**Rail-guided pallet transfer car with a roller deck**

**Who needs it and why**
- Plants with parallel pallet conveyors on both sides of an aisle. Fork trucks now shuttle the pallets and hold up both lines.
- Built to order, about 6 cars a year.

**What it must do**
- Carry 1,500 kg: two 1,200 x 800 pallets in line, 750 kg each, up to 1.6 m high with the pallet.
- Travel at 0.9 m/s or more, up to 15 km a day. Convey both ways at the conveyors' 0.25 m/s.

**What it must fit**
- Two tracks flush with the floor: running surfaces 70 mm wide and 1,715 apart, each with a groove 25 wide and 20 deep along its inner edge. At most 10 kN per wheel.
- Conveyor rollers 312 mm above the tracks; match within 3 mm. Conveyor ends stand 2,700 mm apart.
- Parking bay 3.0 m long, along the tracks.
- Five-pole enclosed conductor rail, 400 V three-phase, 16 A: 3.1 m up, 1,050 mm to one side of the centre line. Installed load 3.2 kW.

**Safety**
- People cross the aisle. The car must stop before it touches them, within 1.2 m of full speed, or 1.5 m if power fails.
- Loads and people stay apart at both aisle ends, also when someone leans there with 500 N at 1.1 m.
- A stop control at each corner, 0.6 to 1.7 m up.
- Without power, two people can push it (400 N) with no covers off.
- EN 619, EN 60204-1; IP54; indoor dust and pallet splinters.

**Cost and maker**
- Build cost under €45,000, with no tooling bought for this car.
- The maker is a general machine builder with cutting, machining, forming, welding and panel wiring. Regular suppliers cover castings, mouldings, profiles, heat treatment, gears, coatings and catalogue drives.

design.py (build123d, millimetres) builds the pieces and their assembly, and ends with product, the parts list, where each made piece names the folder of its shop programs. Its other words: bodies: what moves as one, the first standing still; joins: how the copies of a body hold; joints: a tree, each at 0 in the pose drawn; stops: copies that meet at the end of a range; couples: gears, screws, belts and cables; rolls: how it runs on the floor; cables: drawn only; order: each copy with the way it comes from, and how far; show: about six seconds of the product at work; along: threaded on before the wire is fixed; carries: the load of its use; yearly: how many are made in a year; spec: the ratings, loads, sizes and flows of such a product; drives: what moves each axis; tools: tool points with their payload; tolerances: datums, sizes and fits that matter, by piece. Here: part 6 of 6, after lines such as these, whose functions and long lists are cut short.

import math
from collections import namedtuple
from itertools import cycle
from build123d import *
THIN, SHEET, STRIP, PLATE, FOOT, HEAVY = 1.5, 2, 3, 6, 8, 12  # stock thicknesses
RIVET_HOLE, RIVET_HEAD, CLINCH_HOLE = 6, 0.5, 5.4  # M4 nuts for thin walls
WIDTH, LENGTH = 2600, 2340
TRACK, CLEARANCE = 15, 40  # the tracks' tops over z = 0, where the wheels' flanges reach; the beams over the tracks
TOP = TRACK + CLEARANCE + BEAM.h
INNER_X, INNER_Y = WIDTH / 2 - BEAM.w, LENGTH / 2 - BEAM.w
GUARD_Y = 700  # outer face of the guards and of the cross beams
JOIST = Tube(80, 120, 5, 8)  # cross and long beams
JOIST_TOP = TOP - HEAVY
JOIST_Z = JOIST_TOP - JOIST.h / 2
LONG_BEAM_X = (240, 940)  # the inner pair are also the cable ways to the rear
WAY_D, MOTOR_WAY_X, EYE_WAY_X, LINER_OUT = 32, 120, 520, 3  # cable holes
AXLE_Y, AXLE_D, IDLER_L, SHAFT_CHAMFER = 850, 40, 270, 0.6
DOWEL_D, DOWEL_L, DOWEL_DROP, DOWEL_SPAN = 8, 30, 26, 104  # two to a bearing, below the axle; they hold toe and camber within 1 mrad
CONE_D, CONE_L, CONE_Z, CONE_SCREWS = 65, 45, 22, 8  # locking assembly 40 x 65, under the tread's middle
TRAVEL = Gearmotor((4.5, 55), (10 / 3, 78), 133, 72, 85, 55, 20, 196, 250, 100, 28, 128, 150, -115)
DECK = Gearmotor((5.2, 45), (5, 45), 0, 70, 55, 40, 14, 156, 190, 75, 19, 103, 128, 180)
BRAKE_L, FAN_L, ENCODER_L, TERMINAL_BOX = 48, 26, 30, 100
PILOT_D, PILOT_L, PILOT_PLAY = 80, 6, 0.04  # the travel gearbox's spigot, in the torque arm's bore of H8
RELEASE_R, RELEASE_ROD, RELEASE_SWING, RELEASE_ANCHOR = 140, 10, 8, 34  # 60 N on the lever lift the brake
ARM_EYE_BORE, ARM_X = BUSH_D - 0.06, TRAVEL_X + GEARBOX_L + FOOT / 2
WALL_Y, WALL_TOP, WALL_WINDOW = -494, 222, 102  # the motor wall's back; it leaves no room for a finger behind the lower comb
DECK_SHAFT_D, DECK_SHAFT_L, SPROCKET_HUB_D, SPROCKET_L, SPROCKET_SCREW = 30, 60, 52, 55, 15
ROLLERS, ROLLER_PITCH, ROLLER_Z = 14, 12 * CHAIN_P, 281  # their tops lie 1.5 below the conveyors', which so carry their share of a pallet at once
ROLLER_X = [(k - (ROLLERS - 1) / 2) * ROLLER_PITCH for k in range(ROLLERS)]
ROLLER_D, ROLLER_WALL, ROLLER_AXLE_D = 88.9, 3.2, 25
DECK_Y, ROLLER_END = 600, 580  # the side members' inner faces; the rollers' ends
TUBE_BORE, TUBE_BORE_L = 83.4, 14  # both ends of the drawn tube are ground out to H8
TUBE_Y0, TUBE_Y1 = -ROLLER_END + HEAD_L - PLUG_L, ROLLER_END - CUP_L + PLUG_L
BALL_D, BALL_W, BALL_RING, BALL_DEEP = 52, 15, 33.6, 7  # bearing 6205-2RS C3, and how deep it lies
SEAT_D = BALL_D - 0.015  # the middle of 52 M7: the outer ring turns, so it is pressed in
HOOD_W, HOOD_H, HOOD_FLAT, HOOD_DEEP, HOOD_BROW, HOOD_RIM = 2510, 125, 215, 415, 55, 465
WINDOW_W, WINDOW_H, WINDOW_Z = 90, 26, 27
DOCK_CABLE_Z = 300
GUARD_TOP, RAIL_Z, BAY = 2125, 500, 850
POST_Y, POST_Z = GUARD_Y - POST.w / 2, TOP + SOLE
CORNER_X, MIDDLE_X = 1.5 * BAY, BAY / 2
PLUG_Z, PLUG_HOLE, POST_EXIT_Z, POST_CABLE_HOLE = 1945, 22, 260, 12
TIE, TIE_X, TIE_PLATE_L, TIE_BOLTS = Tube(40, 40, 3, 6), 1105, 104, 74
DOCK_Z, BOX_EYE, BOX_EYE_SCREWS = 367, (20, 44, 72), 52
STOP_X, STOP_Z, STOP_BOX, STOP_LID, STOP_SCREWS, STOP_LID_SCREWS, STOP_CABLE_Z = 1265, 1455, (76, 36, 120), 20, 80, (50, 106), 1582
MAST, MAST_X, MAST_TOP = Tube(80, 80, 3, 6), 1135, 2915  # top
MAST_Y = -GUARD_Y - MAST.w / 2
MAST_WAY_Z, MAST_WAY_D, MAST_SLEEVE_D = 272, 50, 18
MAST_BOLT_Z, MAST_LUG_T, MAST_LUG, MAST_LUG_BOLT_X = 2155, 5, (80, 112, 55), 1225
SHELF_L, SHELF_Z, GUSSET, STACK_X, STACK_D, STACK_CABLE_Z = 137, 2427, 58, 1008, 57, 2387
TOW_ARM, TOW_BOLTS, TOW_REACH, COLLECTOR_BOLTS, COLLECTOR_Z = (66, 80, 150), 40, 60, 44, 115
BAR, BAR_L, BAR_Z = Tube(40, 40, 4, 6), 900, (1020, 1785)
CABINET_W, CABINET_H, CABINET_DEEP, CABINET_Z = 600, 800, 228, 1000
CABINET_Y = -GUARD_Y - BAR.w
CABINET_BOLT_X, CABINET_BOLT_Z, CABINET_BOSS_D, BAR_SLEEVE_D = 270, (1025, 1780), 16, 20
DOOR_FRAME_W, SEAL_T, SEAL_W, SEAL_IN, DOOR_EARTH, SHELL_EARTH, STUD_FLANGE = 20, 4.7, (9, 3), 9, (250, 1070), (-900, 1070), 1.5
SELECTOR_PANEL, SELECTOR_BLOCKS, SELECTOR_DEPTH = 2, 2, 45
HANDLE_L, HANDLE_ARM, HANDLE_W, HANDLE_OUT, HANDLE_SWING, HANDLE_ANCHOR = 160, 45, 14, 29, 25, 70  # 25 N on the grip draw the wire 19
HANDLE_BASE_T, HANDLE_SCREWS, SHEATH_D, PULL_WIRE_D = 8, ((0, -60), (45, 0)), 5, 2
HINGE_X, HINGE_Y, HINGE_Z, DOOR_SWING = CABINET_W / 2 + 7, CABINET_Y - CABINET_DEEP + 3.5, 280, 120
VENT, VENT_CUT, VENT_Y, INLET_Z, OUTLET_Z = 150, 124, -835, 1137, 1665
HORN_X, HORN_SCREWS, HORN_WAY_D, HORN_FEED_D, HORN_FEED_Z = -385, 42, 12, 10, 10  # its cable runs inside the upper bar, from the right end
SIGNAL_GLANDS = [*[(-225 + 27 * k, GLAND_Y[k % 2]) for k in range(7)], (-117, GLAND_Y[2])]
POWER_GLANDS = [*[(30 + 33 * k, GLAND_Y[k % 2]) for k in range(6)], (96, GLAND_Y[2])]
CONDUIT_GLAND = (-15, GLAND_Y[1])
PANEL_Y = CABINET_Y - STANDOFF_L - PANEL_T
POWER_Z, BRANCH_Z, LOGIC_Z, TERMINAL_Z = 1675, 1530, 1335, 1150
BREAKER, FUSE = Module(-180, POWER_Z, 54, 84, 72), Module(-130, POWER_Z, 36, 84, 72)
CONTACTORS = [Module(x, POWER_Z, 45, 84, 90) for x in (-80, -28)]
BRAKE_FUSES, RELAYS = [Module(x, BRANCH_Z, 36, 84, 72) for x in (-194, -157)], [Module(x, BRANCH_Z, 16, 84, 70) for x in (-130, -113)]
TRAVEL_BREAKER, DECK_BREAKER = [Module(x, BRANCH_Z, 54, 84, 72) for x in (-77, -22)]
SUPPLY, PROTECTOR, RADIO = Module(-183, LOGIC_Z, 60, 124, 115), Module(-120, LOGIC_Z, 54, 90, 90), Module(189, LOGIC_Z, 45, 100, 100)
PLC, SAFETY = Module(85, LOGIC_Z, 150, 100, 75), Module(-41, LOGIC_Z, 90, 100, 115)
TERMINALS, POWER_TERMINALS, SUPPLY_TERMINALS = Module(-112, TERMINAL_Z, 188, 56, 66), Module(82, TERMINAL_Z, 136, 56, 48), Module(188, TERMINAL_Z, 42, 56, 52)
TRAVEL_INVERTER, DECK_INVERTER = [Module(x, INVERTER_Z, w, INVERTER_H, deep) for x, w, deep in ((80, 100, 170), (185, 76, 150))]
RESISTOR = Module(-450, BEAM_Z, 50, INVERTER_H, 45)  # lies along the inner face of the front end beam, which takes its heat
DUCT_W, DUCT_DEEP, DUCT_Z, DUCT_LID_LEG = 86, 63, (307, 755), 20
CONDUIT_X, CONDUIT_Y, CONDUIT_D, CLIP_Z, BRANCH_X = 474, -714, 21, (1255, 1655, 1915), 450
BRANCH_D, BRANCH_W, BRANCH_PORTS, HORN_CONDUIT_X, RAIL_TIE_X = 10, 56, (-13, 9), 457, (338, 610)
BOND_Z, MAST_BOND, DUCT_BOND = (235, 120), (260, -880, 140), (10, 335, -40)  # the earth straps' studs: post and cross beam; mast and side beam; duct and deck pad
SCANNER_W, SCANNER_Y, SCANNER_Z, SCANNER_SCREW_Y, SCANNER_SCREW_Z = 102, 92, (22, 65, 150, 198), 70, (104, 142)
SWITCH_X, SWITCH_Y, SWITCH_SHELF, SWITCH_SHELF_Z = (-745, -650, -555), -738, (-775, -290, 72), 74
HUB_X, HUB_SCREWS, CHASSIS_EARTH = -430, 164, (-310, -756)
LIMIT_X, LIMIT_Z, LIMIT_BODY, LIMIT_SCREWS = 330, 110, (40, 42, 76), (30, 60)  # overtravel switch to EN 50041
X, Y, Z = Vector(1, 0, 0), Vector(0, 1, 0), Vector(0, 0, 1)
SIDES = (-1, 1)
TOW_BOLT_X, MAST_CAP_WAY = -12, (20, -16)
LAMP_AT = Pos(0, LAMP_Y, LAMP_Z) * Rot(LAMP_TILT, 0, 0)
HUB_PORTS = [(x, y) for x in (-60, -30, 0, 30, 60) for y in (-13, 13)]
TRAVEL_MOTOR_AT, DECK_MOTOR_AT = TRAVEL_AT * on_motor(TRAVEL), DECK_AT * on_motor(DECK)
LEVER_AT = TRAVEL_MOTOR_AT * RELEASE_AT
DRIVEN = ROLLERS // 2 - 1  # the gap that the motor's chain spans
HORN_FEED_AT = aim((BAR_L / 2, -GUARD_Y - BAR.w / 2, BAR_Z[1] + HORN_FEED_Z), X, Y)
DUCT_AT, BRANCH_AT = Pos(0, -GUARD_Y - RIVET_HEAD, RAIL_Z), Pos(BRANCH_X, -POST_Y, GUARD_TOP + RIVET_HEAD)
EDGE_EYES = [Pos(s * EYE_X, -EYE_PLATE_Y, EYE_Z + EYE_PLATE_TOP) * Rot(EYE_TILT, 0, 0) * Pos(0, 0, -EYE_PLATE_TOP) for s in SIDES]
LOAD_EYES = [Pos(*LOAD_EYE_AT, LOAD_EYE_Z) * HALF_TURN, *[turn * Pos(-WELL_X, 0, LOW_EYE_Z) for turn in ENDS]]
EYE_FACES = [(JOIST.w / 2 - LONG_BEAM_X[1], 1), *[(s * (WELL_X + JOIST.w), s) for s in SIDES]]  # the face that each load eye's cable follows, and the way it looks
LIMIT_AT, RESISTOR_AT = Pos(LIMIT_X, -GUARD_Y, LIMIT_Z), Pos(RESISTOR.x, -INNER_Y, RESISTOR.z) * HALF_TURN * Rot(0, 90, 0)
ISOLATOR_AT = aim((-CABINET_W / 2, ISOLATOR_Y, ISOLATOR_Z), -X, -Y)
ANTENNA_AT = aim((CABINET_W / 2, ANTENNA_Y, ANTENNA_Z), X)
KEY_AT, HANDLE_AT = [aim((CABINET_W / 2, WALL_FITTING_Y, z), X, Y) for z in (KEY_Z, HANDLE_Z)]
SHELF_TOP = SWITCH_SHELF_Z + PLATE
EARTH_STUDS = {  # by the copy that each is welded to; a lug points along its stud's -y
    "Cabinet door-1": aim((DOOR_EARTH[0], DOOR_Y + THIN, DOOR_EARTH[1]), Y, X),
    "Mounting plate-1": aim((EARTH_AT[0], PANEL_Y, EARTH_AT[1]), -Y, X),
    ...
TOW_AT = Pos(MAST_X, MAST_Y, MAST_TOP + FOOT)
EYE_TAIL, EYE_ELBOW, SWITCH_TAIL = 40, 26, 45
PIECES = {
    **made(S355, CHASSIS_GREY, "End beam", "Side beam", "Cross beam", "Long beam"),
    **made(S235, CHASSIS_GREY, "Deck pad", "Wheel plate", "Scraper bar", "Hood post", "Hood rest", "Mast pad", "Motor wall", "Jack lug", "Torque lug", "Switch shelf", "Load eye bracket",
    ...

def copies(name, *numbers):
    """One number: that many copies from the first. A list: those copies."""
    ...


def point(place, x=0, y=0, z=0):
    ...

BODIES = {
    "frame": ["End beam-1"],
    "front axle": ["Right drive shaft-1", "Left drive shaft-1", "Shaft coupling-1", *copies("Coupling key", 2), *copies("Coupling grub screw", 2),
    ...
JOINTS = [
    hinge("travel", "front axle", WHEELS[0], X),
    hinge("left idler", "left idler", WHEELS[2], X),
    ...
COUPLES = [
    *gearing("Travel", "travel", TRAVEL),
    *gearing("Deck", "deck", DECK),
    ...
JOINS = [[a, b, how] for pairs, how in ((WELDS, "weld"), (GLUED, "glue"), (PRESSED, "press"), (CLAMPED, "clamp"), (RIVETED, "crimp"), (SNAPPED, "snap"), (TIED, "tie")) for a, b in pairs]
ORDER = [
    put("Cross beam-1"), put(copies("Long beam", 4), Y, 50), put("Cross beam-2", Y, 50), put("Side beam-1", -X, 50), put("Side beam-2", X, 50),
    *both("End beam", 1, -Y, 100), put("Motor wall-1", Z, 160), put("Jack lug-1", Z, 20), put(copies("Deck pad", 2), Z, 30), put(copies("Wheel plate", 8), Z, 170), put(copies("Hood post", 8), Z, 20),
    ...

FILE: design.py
# ---------------------------------------------------------------- cables
# 400 V 3~ + 2 PE, 16 A: conductor rail > collector > mast cable 5G2.5 > covered supply block > sheathed lead > isolator > main breaker C16 > both safety contactors in series >
#   breaker C10 > travel inverter (5.6 A, 11 A peak) > power strip > hybrid cable 4G2.5 + 2 x 1 > travel motor; hybrid cable 3G1.5 + 2 x 0.75 > braking resistor on the chassis;
#   breaker C6 > deck inverter (2.4 A, 4.8 A peak) > power strip > hybrid cable 4G1.5 + 2 x 1 > deck motor;
#   a 1 A fuse for each brake > its relay > power strip > the hybrid cable's pair > brake.
#   With the isolator off, only the supply block, its lead and the isolator's inlet are live. The power strip takes 21 cores, the 24 V strip 77.
# 24 V DC, 10 A: two phases > control breaker > power supply > circuit protector, 3 A each to PLC, safety controller, radio client, 24 V strip (fan and field devices)
#   and both inverters' electronics, which so stay awake when the contactors open.
#   Brakes: each relay's coil is switched by its inverter's brake output, in series with a contact of the safety controller. A brake lifts only while its drive runs,
#     or, the travel brake, while the handle on the cabinet's right wall is held: with no power at all, about 275 N then push the loaded car.
#   The absolute encoder's cable reaches the safety controller (speed and direction, which choose the scanners' fields) and goes on to the travel inverter.
#   Safety controller: four stop boxes (two channels, reset, lamp), two scanners, the overtravel switch and the back-off key, one cable each; a bus line to the PLC;
#     the braking resistor's thermal contact, by the pair in its cable and the power strip.
#     Every stop is of category 1 (EN 60204-1): both drives ramp down under power, the car at 0.5 m/s2 and in 0.90 m from its full 0.95 m/s, with 140 N m at the full load;
#     then safe torque off and brakes. After a stop button or the overtravel switch both contactors open as well, 2.0 s later; after a scanner they stay in.
#     A ramp that isn't kept, the resistor's thermal contact or a power cut: safe torque off, brakes and both contactors at once. The loaded car then needs 1.2 m,
#     and the scanners' field of 1.9 m is set for that.
#     Back-off: the key bridges the overtravel switch, and nothing else. While it is turned and a reset button is held, the car creeps at 0.1 m/s, only away from the track's end.
#   PLC: a bus line to each inverter. Inputs: the sensor hub with two edge eyes, two docking eyes, three load eyes and three position switches. Outputs: stack light, horn, two spot lamps.
#   The radio client's antenna stands on the cabinet's right wall.
# PE: two brushes and two cores, each on a terminal of its own (EN 61800-5-1); from there to the power strip, a stud each on mounting plate, door and shell,
#   and one on the chassis; straps of 6 mm2 between studs join mast, duct and both guards to the chassis. Every stud has a serrated nut.
#   Hoods and duct lid are earthed by their screws, whose seats are masked; each motor and the resistor has its cable's earth core.

BLACK, GREY, GREEN, ORANGE, EARTH, BLUE = "black rubber", "#4a4a3c plastic", "#2f8f2a plastic", "#8a4a1c plastic", "#a8b820 plastic", "#20409a plastic"


def cable(d, finish, *corners, starts_on="frame", bend=3):
    """Straight runs between the corners, with bends of that many diameters' radius."""
    corners = [Vector(c) for c in corners]
    ways = [(b - a).normalized() for a, b in zip(corners, corners[1:])]
    through = [(corners[0], ways[0])]
    for corner, a, b in zip(corners[1:], ways, ways[1:]):
        reach = bend * d * math.tan(math.radians(a.get_angle(b)) / 2)
        through += [(at, way) for at, way in ((corner - a * reach, a), (corner + b * reach, b)) if (at - through[-1][0]).length > 0.5]
    through.append((corners[-1], ways[-1]))
    return {"d": d, "finish": finish, "through": [[starts_on if k < 3 else "frame", [round(v, 2) for v in at], [round(v, 4) for v in way]] for k, (at, way) in enumerate(through)]}


WIRE_Y, SIGNAL_OUT, LANE_Y, EYE_LANE_Y, EYE_LANE_Z, STACK_LANE_Z, LANE_END = PANEL_Y - 28, -Y * 12, -748, -740, (262, 269, 255), 283, 1000
HUB_TOP, FLOOR_LANE_Y, FLOOR_LANE_Z, BRIDGE_TOP = SHELF_TOP + 40, -925, CABINET_Z + 10, TOP + SHEET


def head(module, dx=0):
    return Vector(module.x + dx, WIRE_Y, module.z + module.h / 2)


def foot(module, dx=0):
    return Vector(module.x + dx, WIRE_Y, module.z - module.h / 2)


def link(d, finish, a, b, *turns):
    """A wire on the mounting plate: straight, across at one height, or across to a lane, along it and across again (height, x, height)."""
    xs = [a.X, *turns[1::2], b.X]
    corners = [Vector(x, WIRE_Y, z) for k, z in enumerate(turns[::2]) for x in xs[k:k + 2]]
    return cable(d, finish, *[p if finish in (BLACK, ORANGE, EARTH) else p + SIGNAL_OUT for p in (a, *corners, b)])


def to_gland(start, gland_at):
    return [start, start - Z * 37, (*gland_at, CABINET_Z + 40)]


def from_cabinet(start, gland_at, lane, z):
    """From a terminal through a gland, and down the duct to that height."""
    return [*to_gland(start, gland_at), (*gland_at, CABINET_Z - 60), (*lane, DUCT_Z[1] + 25), (*lane, z)]


def to_stop(s, t):
    """Along the hood's back, up inside a corner post and over into the stop box."""
    post, box = t * POST_Y, t * (GUARD_Y + RIVET_HEAD + STOP_BOX[1] / 2)
    return [(s * LANE_END, -t * LANE_Y, POST_EXIT_Z), (s * (LANE_END + 80), post, POST_EXIT_Z), (s * CORNER_X, post, POST_EXIT_Z), (s * CORNER_X, post, RAIL_Z),
            (s * STOP_X, post, RAIL_Z + 200), (s * STOP_X, post, STOP_CABLE_Z), (s * STOP_X, box, STOP_CABLE_Z), (s * STOP_X, box, STOP_Z + 32)]


def to_rear(dx, dz, z):
    """Through the left inner long beam, and up to that height behind the rear cross beam."""
    x = dx - LONG_BEAM_X[0]
    return [(-140, LANE_Y - 10, JOIST_Z + dz), (x, LANE_Y - 10, JOIST_Z + dz), (x, -LANE_Y, JOIST_Z + dz), (x, -LANE_Y, z)]


def to_scanner(x, t):
    """Along a bridge, and out through the hood's window."""
    socket = TRACK + SCANNER_Z[3] - 10
    return [(x, t * (AXLE_Y + 130), BRIDGE_TOP + 4), (x, t * (AXLE_Y + 180), TOP + WINDOW_Z), (x, t * (GUARD_Y + HOOD_DEEP + 20), TOP + WINDOW_Z), (x, t * (LENGTH / 2 + 10), socket), (x, t * (LENGTH / 2 + SCANNER_Y - 55), socket)]


def from_hub(port, z):
    x, y = HUB_X + HUB_PORTS[port][0], SWITCH_Y + HUB_PORTS[port][1]
    return [(x, y, HUB_TOP), (x, y, z)]


def to_lane(port, s, z):
    start = from_hub(port, z)
    return [*start, (start[0][0] + s * 35, EYE_LANE_Y, z)]


def to_eye(port, s, z):
    return [*to_lane(port, s, z), (s * LANE_END, EYE_LANE_Y, z), (s * (LANE_END + 75), 12 - GUARD_Y, z)]


def to_load_eye(n, x, y):
    """Down at that place, through the cross beam, along a long beam's face and over its top."""
    face, plug_at = EYE_FACES[n][0] + 6 * EYE_FACES[n][1], point(LOAD_EYES[n], BOX_EYE[0] / 2, 0, -BOX_EYE[2] / 2 - 12)
    back, rise, over, under = JOIST.w - GUARD_Y + 6, plug_at.Y - 70, JOIST_TOP + 5, plug_at.Z - 20
    return [(x, y, JOIST_Z), (x, -DECK_Y + 5, JOIST_Z), (x + math.copysign(80, face - x), back, JOIST_Z), (face, back, JOIST_Z), (face, rise, JOIST_Z), (face, rise, over),
            (plug_at.X, rise, over), *([(plug_at.X, rise, under)] if under < over else []), (plug_at.X, plug_at.Y, min(over, under)), plug_at]


def strap(a, b, *corners):
    """An earth strap from the lug on one copy to the lug on another."""
    ends = [[point(EARTH_STUDS[host], 0, -reach, STUD_FLANGE + 4) for reach in (21, 39)] for host in (a, b)]
    return cable(5, EARTH, *ends[0], *corners, *ends[1][::-1])


def pulled_through(sheath, start, end):
    """The wire of a Bowden cable, from the release handle to the brake's lever."""
    way = sheath["through"]
    ends = [[body, [round(v, 2) for v in at], way[k][2]] for body, at, k in (("release handle", start, 0), ("brake lever", end, -1))]
    return {"d": PULL_WIRE_D, "finish": "stainless steel", "through": [ends[0], *way, ends[1]]}


def brake_lead(place, unit):
    r, z = unit.fins / 2 - 7, -unit.stack - 19
    return cable(5, BLACK, point(place, r, 0, -20 - TERMINAL_BOX), point(place, r, 0, z), point(place, unit.brake_d / 2, 0, z))


ENCODER_Z = -TRAVEL.stack - BRAKE_L - FAN_L - ENCODER_L / 2
ENCODER_AT, ENCODER_OUT = point(TRAVEL_MOTOR_AT, 44, 0, ENCODER_Z), point(TRAVEL_MOTOR_AT, 128, 0, ENCODER_Z)
TRAVEL_GLAND, DECK_GLAND = point(TRAVEL_MOTOR_AT, TRAVEL.box_top - 22, 0, -36 - TERMINAL_BOX), point(DECK_MOTOR_AT, DECK.box_top - 22, 0, -4)
COLLECTOR_GLAND, MAST_WAY = point(TOW_AT, -TOW_REACH - 25, -75, COLLECTOR_Z - 10), point(TOW_AT, *MAST_CAP_WAY)
LAMP_ENTRY, RAIL_TOP = point(LAMP_AT, 58, 52, -20), GUARD_TOP + RIVET_HEAD + 8
EYE_PLUGS, DOCK_X = [point(at, 0, 7 - STRIP - EYE_TAIL, -EYE_ELBOW) for at in EDGE_EYES], (WIDTH + BOX_EYE[0]) / 2 + RIVET_HEAD
LIMIT_GLAND, RESISTOR_LEAD = point(LIMIT_AT, 0, -LIMIT_BODY[1] / 2, LIMIT_BODY[2] / 2 + 18), point(RESISTOR_AT, 0, 12 - RESISTOR.deep, -RESISTOR.h / 2)
SWITCH_AT, TIE_SIDE = point(ISOLATOR_AT, z=-30), TIE_X - TIE.w / 2 - 6
DOOR_LUG, PANEL_LUG, SHELL_LUG, CHASSIS_LUG = [point(stud, 0, -21, STUD_FLANGE + 4) for stud in list(EARTH_STUDS.values())[:4]]
KEY_TERMINAL, HORN_FEED = point(KEY_AT, 10, -18, 8 - SELECTOR_DEPTH), point(HORN_FEED_AT, z=HORN_CONDUIT_X - BAR_L / 2)
HORN_PORT, MAIN_PORT = [point(BRANCH_AT, x, -26, z) for x, z in zip(BRANCH_PORTS, (8, 13))]
SHEATH_TOP, SHEATH_END, SHEATH_LANE = point(HANDLE_AT, HANDLE_ARM, -HANDLE_ANCHOR, HANDLE_OUT), point(LEVER_AT, RELEASE_R, 0, -RELEASE_ANCHOR), (18, -711)
SHEATH = cable(SHEATH_D, BLACK, SHEATH_TOP, SHEATH_TOP - Z * 70, (SHEATH_TOP.X, -748, CABINET_Z - 45), (150, -748, CABINET_Z - 45), (*SHEATH_LANE, DUCT_Z[1] + 25), (*SHEATH_LANE, BRIDGE_TOP + 3),
               (90, SHEATH_END.Y, BRIDGE_TOP + 3), (140, SHEATH_END.Y, BRIDGE_TOP + 3), SHEATH_END - X * 40, SHEATH_END, bend=10)

CABLES = [
    cable(6, GREY, *from_cabinet(foot(TERMINALS, -88), SIGNAL_GLANDS[0], (-33, LANE_Y), POST_EXIT_Z), *to_stop(-1, -1)),
    cable(7, GREY, *from_cabinet(foot(TERMINALS, -76), SIGNAL_GLANDS[1], (-33, -724), SHELF_TOP + 10), (HUB_X + HUB_SCREWS / 2 + 20, SWITCH_Y + 14, SHELF_TOP + 10)),
    cable(6, GREY, *from_cabinet(foot(TERMINALS, -59), SIGNAL_GLANDS[2], (-24, LANE_Y), POST_EXIT_Z), *to_stop(1, -1)),
    cable(6, GREY, *from_cabinet(foot(TERMINALS, -32), SIGNAL_GLANDS[3], (-24, -716), TOP + 20), *to_rear(-7, 4, POST_EXIT_Z), *to_stop(-1, 1)),
    cable(7, GREY, *from_cabinet(foot(TERMINALS, -18), SIGNAL_GLANDS[4], (-15, LANE_Y), BRIDGE_TOP + 4), *to_scanner(-15, -1)),
    cable(6, GREY, *from_cabinet(foot(TERMINALS, 22), SIGNAL_GLANDS[5], (-15, -716), TOP + 10), *to_rear(7, 4, POST_EXIT_Z), *to_stop(1, 1)),
    cable(7, ORANGE, *from_cabinet(foot(TERMINALS, 49), SIGNAL_GLANDS[6], (-6, LANE_Y), TOP), *to_rear(0, -7, BRIDGE_TOP + 4), (0, AXLE_Y + 50, BRIDGE_TOP + 4), *to_scanner(0, 1)),
    cable(6, GREY, *from_cabinet(foot(TERMINALS, 4), SIGNAL_GLANDS[7], (-6, -733), TOP + 20), (100, -735, TOP + 20), (LIMIT_GLAND.X, LIMIT_GLAND.Y, TOP + 20), LIMIT_GLAND),
    cable(7, EARTH, *from_cabinet(foot(POWER_TERMINALS, -52), POWER_GLANDS[0], (3, LANE_Y), CHASSIS_LUG.Z), (-100, CHASSIS_LUG.Y, CHASSIS_LUG.Z), CHASSIS_LUG),
    cable(7, GREEN, *from_cabinet(foot(TERMINALS, 78), POWER_GLANDS[1], (3, -716), ENCODER_OUT.Z), (ENCODER_OUT.X, -800, ENCODER_OUT.Z), ENCODER_OUT, ENCODER_AT),
    cable(10, BLACK, *from_cabinet(foot(POWER_TERMINALS, -10), POWER_GLANDS[2], (16, LANE_Y), JOIST_Z), (MOTOR_WAY_X, LANE_Y, JOIST_Z), (MOTOR_WAY_X, WALL_Y + 45, JOIST_Z), DECK_GLAND - Y * 35, DECK_GLAND),
    cable(7, BLACK, *from_cabinet(foot(TERMINALS, 88), POWER_GLANDS[3], (13, -732), STACK_LANE_Z), (150, LANE_Y, STACK_LANE_Z), (MAST_X, LANE_Y, STACK_LANE_Z), (MAST_X, MAST_WAY.Y, RAIL_Z),
          (MAST_X, MAST_WAY.Y, MAST_BOLT_Z + 60), (MAST_X, MAST_Y, STACK_CABLE_Z - 70), (MAST_X, MAST_Y, STACK_CABLE_Z), (STACK_X, MAST_Y, STACK_CABLE_Z), (STACK_X, MAST_Y, SHELF_Z - 9)),
    cable(12, BLACK, *from_cabinet(foot(POWER_TERMINALS, 34), POWER_GLANDS[4], (30, -722), TRAVEL_GLAND.Z), TRAVEL_GLAND - X * 260, TRAVEL_GLAND),
    cable(13, BLACK, *from_cabinet(foot(SUPPLY_TERMINALS, 8), POWER_GLANDS[5], (31, MAST_WAY.Y), MAST_WAY_Z), (MAST_WAY.X, MAST_WAY.Y, MAST_WAY_Z), (MAST_WAY.X, MAST_WAY.Y, COLLECTOR_GLAND.Z),
          (MAST_WAY.X, COLLECTOR_GLAND.Y - 45, COLLECTOR_GLAND.Z), COLLECTOR_GLAND - Y * 45, COLLECTOR_GLAND),
    cable(10, ORANGE, *from_cabinet(foot(POWER_TERMINALS, 12), POWER_GLANDS[6], (8, -758), BRIDGE_TOP + 5.5), (8, RESISTOR_LEAD.Y, BRIDGE_TOP + 5.5), (-220, RESISTOR_LEAD.Y, BRIDGE_TOP + 5.5),
          RESISTOR_LEAD + X * 80, RESISTOR_LEAD),
    cable(4, BLUE, RESISTOR_LEAD + Vector(45, 0, -7), RESISTOR_LEAD + Vector(20, 0, -16), RESISTOR_LEAD - Z * 16),  # its pair to the thermal contact
    brake_lead(TRAVEL_MOTOR_AT, TRAVEL), brake_lead(DECK_MOTOR_AT, DECK),
    SHEATH, pulled_through(SHEATH, point(HANDLE_AT, HANDLE_ARM, 0, HANDLE_OUT), point(LEVER_AT, RELEASE_R)),

    # The corrugated conduit to the spot lamps and the horn, and its three branches
    cable(8, BLACK, *to_gland(foot(TERMINALS, 66), CONDUIT_GLAND), (*CONDUIT_GLAND, CABINET_Z + 8)),
    cable(CONDUIT_D, BLACK, (*CONDUIT_GLAND, CABINET_Z + 8), (*CONDUIT_GLAND, CABINET_Z - 100), (90, -790, CABINET_Z - 100), (200, -770, CABINET_Z - 40), (CONDUIT_X, -765, CABINET_Z - 40),
          (CONDUIT_X, CONDUIT_Y, CLIP_Z[0] - 80), (CONDUIT_X, CONDUIT_Y, CLIP_Z[-1] + 40), (CONDUIT_X, -770, GUARD_TOP - 75), (MAIN_PORT.X, -770, MAIN_PORT.Z), MAIN_PORT),
    cable(BRANCH_D, GREY, point(BRANCH_AT, -BRANCH_W / 2 - 10, 0, 8), (170, -POST_Y, RAIL_TOP), LAMP_ENTRY + X * 30, LAMP_ENTRY),
    cable(BRANCH_D, GREY, point(BRANCH_AT, BRANCH_W / 2 + 10, 0, 8), (LANE_END, -POST_Y, RAIL_TOP), (TIE_SIDE, -590, RAIL_TOP + 15), (TIE_SIDE, 590, RAIL_TOP + 15), (LANE_END, POST_Y, RAIL_TOP), (170, POST_Y, RAIL_TOP),
          (LAMP_ENTRY.X + 30, -LAMP_ENTRY.Y, LAMP_ENTRY.Z), (LAMP_ENTRY.X, -LAMP_ENTRY.Y, LAMP_ENTRY.Z)),

    cable(BRANCH_D, GREY, HORN_PORT, HORN_PORT - Y * 36, (HORN_FEED.X, HORN_PORT.Y - 36, GUARD_TOP - 65), (HORN_FEED.X, HORN_FEED.Y, CLIP_Z[-1] + 40), HORN_FEED + Z * 10),
    cable(4, BLACK, HORN_FEED + Z * 10, HORN_FEED, HORN_FEED - X * 14, *[(x, HORN_FEED.Y, HORN_FEED.Z + 3) for x in (MIDDLE_X + 8, -CABINET_BOLT_X)],
          (HORN_X, HORN_FEED.Y, BAR_Z[1]), (HORN_X, CABINET_Y + BAR.wall + 1, BAR_Z[1]), bend=1.5),

    # From the sensor hub
    *[cable(5, BLACK, *from_hub(port, z), (x, SWITCH_Y, z), (x, SWITCH_Y, SHELF_TOP + SWITCH_TAIL)) for port, x, z in zip((4, 6, 8), SWITCH_X[::-1], (171, 179, 187))],
    *[cable(5, BLACK, *to_eye(port, s, EYE_LANE_Z[0]), (plug_at.X, plug_at.Y, EYE_LANE_Z[0]), plug_at) for port, s, plug_at in zip((5, 7), SIDES, EYE_PLUGS)],
    *[cable(5, GREY, *to_eye(port, s, EYE_LANE_Z[1]), (s * (CORNER_X - 80), 12 - GUARD_Y, DOCK_CABLE_Z), (s * (CORNER_X - 40), -GUARD_Y - 5, DOCK_CABLE_Z),
            (s * DOCK_X, -GUARD_Y - 5, DOCK_CABLE_Z), (s * DOCK_X, -POST_Y, DOCK_CABLE_Z), (s * DOCK_X, -POST_Y, DOCK_Z - BOX_EYE[2] / 2 - 12)) for port, s in zip((3, 9), SIDES)],
    *[cable(5, BLACK, *from_hub(port, z), (x, LANE_Y - 25, z), *to_load_eye(n, x, LANE_Y - 25)) for n, (port, x, z) in enumerate(((2, -EYE_WAY_X - 5, 163), (0, 5 - EYE_WAY_X, 155)))],
    cable(5, BLACK, *to_lane(1, 1, EYE_LANE_Z[2]), (EYE_WAY_X - 60, EYE_LANE_Y, EYE_LANE_Z[2]), (EYE_WAY_X, EYE_LANE_Y, TOP - 20), *to_load_eye(2, EYE_WAY_X, EYE_LANE_Y)),

    # In the cabinet, 400 V: supply block, isolator, main breaker, control supply and contactors
    cable(10, BLACK, foot(SUPPLY_TERMINALS, -12), foot(SUPPLY_TERMINALS, -12) - Z * 50, (SUPPLY_TERMINALS.x - 10, FLOOR_LANE_Y, FLOOR_LANE_Z), (SWITCH_AT.X, FLOOR_LANE_Y, FLOOR_LANE_Z),
          (SWITCH_AT.X, FLOOR_LANE_Y, SWITCH_AT.Z - 170), SWITCH_AT - Z * 80, SWITCH_AT - Z * 28),
    cable(8, BLACK, SWITCH_AT + Z * 28, SWITCH_AT + Z * 150, (-230, WIRE_Y, POWER_Z + 10), (-230, WIRE_Y, POWER_Z + 80), head(BREAKER) + Z * 38, head(BREAKER)),
    link(5, BLACK, foot(BREAKER, 18), foot(FUSE), 1617), link(5, BLACK, head(FUSE), head(SUPPLY, -15), 1770, -241, 1420),
    link(8, BLACK, foot(BREAKER), foot(CONTACTORS[0], -10), 1606), link(8, BLACK, head(CONTACTORS[0]), head(CONTACTORS[1]), 1745),
    # Branch breakers, brake fuses and relays
    link(8, BLACK, foot(CONTACTORS[1], 10), head(DECK_BREAKER, 4)), link(6, BLACK, head(DECK_BREAKER, -12), head(TRAVEL_BREAKER, 4), 1592),
    link(5, BLACK, head(TRAVEL_BREAKER, -15), head(BRAKE_FUSES[1], 10), 1589), link(5, BLACK, head(BRAKE_FUSES[1], -6), head(BRAKE_FUSES[0], -6), 1589),
    link(6, BLACK, foot(TRAVEL_BREAKER), head(TRAVEL_INVERTER), 1458, 22, 1730), link(6, BLACK, foot(DECK_BREAKER, -10), head(DECK_INVERTER), 1468, 13, 1745),
    *[link(4, BLACK, foot(fuse, -6), foot(relay, -4), z) for fuse, relay, z in zip(BRAKE_FUSES[::-1], RELAYS, (1474, 1466))],
    # Down the right side to the power strip: brakes, resistor and motors
    *[link(4, BLACK, foot(relay, 4), head(POWER_TERMINALS, dx), *turns) for relay, dx, turns in zip(RELAYS, (-54, -44), ((1438, 219, 1264), (1446, 226, 1256)))],
    link(7, ORANGE, foot(TRAVEL_INVERTER, 10), head(POWER_TERMINALS, -26), 1462, 236, 1245), link(10, BLACK, foot(TRAVEL_INVERTER, 35), head(POWER_TERMINALS), 1476, 249, 1232),
    link(8, BLACK, foot(DECK_INVERTER, 20), head(POWER_TERMINALS, 26), 1492, 263, 1217),

    # 24 V from the protector
    link(5, BLUE, foot(SUPPLY, 10), foot(PROTECTOR, -20), 1255), link(4, BLUE, foot(PROTECTOR), head(TERMINALS, PROTECTOR.x - TERMINALS.x)), link(4, BLUE, foot(PROTECTOR, 20), foot(SAFETY, -30), 1270),
    link(4, BLUE, head(PROTECTOR, 20), head(PLC, -40), 1404), link(4, BLUE, head(PROTECTOR, 12), head(RADIO, -8), 1410),
    link(4, BLUE, head(PROTECTOR, 4), foot(DECK_INVERTER, -6), 1416), link(4, BLUE, head(PROTECTOR, -4), foot(TRAVEL_INVERTER, -6), 1422),
    # From the safety controller: contactors, safe torque off and ramp, brake relays, encoder and PLC
    link(4, BLUE, head(SAFETY, 14), foot(CONTACTORS[0], 12), 1476, 12, 1608), link(4, BLUE, head(SAFETY, 20), foot(CONTACTORS[1], -8), 1470, 20, 1616),
    link(4, BLUE, head(SAFETY, 26), foot(TRAVEL_INVERTER, -34), 1448), link(4, BLUE, head(SAFETY, 32), foot(DECK_INVERTER, -30), 1442),
    *[link(4, BLUE, head(SAFETY, dx), foot(relay, -4), z) for relay, dx, z in zip(RELAYS, (-36, -28), (1430, 1436))],
    link(6, GREEN, head(SAFETY, 6), foot(TRAVEL_INVERTER, -22), 1456), link(6, GREEN, foot(SAFETY, 16), head(TERMINALS, 87)),
    link(5, GREY, foot(SAFETY, 38), foot(PLC, -52), 1268), link(8, BLUE, foot(SAFETY, -10), head(TERMINALS, 61)),
    # Each inverter's brake output, and the PLC's lines
    *[link(4, BLUE, foot(inverter, dx), foot(relay, 4), z) for inverter, relay, dx, z in zip((TRAVEL_INVERTER, DECK_INVERTER), RELAYS, (-44, -22), (1464, 1434))],
    link(5, GREY, head(PLC, 15), foot(TRAVEL_INVERTER, 20)), link(5, GREY, head(PLC, 68), foot(DECK_INVERTER, 4), 1428), link(5, GREY, foot(PLC, 65), foot(RADIO), 1268),
    link(9, BLUE, foot(PLC, -30), head(TERMINALS, 36), 1220),
    cable(4, BLUE, head(TERMINALS, -88), head(TERMINALS, -88) + Z * 45, (-255, VENT_Y, INLET_Z + 86), (-255, VENT_Y, INLET_Z + VENT_CUT / 2)),
    cable(5, BLACK, head(RADIO, 15) + SIGNAL_OUT * 3, head(RADIO, 15) + SIGNAL_OUT * 3 + Z * 50, point(ANTENNA_AT, z=-50), point(ANTENNA_AT, z=-10)),
    # To the safety controller: the resistor's thermal contact, and the back-off key
    link(4, BLUE, head(POWER_TERMINALS, -64) - SIGNAL_OUT, foot(SAFETY, 28), 1245),
    cable(5, BLUE, KEY_TERMINAL, *[(x, KEY_TERMINAL.Y, 1255) for x in (KEY_TERMINAL.X, SAFETY.x + 4)], (SAFETY.x + 4, KEY_TERMINAL.Y, foot(SAFETY).Z)),

    # Earth
    link(5, EARTH, head(SUPPLY_TERMINALS, -14), head(POWER_TERMINALS, 57), 1196), link(5, EARTH, foot(POWER_TERMINALS, 57), PANEL_LUG, 1050),
    cable(5, EARTH, foot(POWER_TERMINALS, 49), *[(x, y, 1025) for x, y in ((POWER_TERMINALS.x + 49, WIRE_Y), (SHELL_LUG.X, WIRE_Y), (SHELL_LUG.X, SHELL_LUG.Y))], SHELL_LUG),
    cable(4, EARTH, DOOR_LUG, DOOR_LUG + Z * 110, DOOR_LUG + Vector(-15, 85, 30), head(POWER_TERMINALS, 46) + Vector(0, -40, 22), head(POWER_TERMINALS, 46) + Z * 22, head(POWER_TERMINALS, 46), starts_on="door"),
    strap("Mast-1", "Side beam-2", (INNER_X - STUD_FLANGE - 4, MAST_BOND[1], MAST_BOND[0] - 39)), strap("Cable duct-1", "Deck pad-1", (DUCT_BOND[0] + 10, -POST_Y, TOP + STUD_FLANGE + 4)),
    *[strap(post, f"Cross beam-{e}", (s * MIDDLE_X, -s * (GUARD_Y + 18), sum(BOND_Z) / 2)) for e, post, s in ((1, "Cabinet post-2", 1), (2, "Middle post-2", -1))],
]

product = {
    "name": "Rail-guided pallet transfer car (AGV) with roller conveyor deck",
    "yearly": 6,
    "pieces": PIECES,
    "bodies": BODIES,
    "joins": JOINS,
    "joints": JOINTS,
    "stops": [{"joint": "door", "at": DOOR_SWING, "between": ["Hinge eye half-1", "Hinge pin half-1"]},
              *[{"joint": "release handle", "at": at, "between": ["Release handle-1", "Release handle base-1"]} for at in (0, HANDLE_SWING)]],
    "couples": COUPLES,
    "drives": [{"joint": "travel", "by": ["Travel motor stator-1", "Travel motor rotor-1"], "rated": 205, "peak": 310, "speed": 544, "brake": True},  # 0.95 m/s, where the inverter holds it
               {"joint": "deck", "by": ["Deck motor stator-1", "Deck motor rotor-1"], "rated": 125, "peak": 185, "speed": 323, "brake": True}],
    "tools": [{"on": f"Roller axle-{DRIVEN + 1}", "at": [ROLLER_X[DRIVEN], 0, ROLLER_Z + ROLLER_D / 2], "payload_kg": 1500}],
    "rolls": {"along": [0, -1, 0], "wheels": [["travel", "Wheel-1"], ["travel", "Wheel-2"], ["left idler", "Wheel-3"], ["right idler", "Wheel-4"]], "driven_by": "travel"},
    "carries": [{"on": copies("Roller tube", ROLLERS), "newtons": 14700}],
    "cables": CABLES,
    "order": ORDER,
    "show": [{"move": {"deck": 720}, "seconds": 2, "steady": True}, {"move": {"travel": 720}, "seconds": 2.5}, {"move": {"deck": 1440}, "seconds": 2, "steady": True}],
    "tolerances": {**{name: {"features": [{"at": [SEAT_D / 2, 0, BALL_DEEP + BALL_W / 2], "size": "JS7"}]} for name in ("Twin sprocket", "Bearing cup")},
                   "Wheel": {"features": [{"at": [CONE_D / 2, 0, CONE_Z + CONE_L / 2], "size": "H8"}]},
                   "Wheel plate": {"features": [{"at": [0, s * DOWEL_SPAN / 2, -DOWEL_DROP], "size": "H7"} for s in SIDES]},
                   "Torque arm": {"features": [{"at": [PILOT_D / 2, 0, FOOT / 2], "size": "H8"}]},
                   "Torque eye": {"features": [{"at": [ARM_EYE_BORE / 2, 0, 0], "size": "JS7"}]},
                   "Motor sprocket": {"features": [{"at": [-DECK_SHAFT_D / 2, 0, -SPROCKET_L / 2], "size": "H7"}]},
                   "Roller tube": {"features": [{"at": [TUBE_BORE / 2, 0, z], "size": "H8"} for z in (TUBE_BORE_L / 2, TUBE_Y1 - TUBE_Y0 - TUBE_BORE_L / 2)]},
                   "Shaft coupling": {"features": [{"at": [-AXLE_D / 2, 0, 0], "size": "H7"}]}},
    "spec": {"grams": 1300000, "volts": 400, "watts": 3200},
}
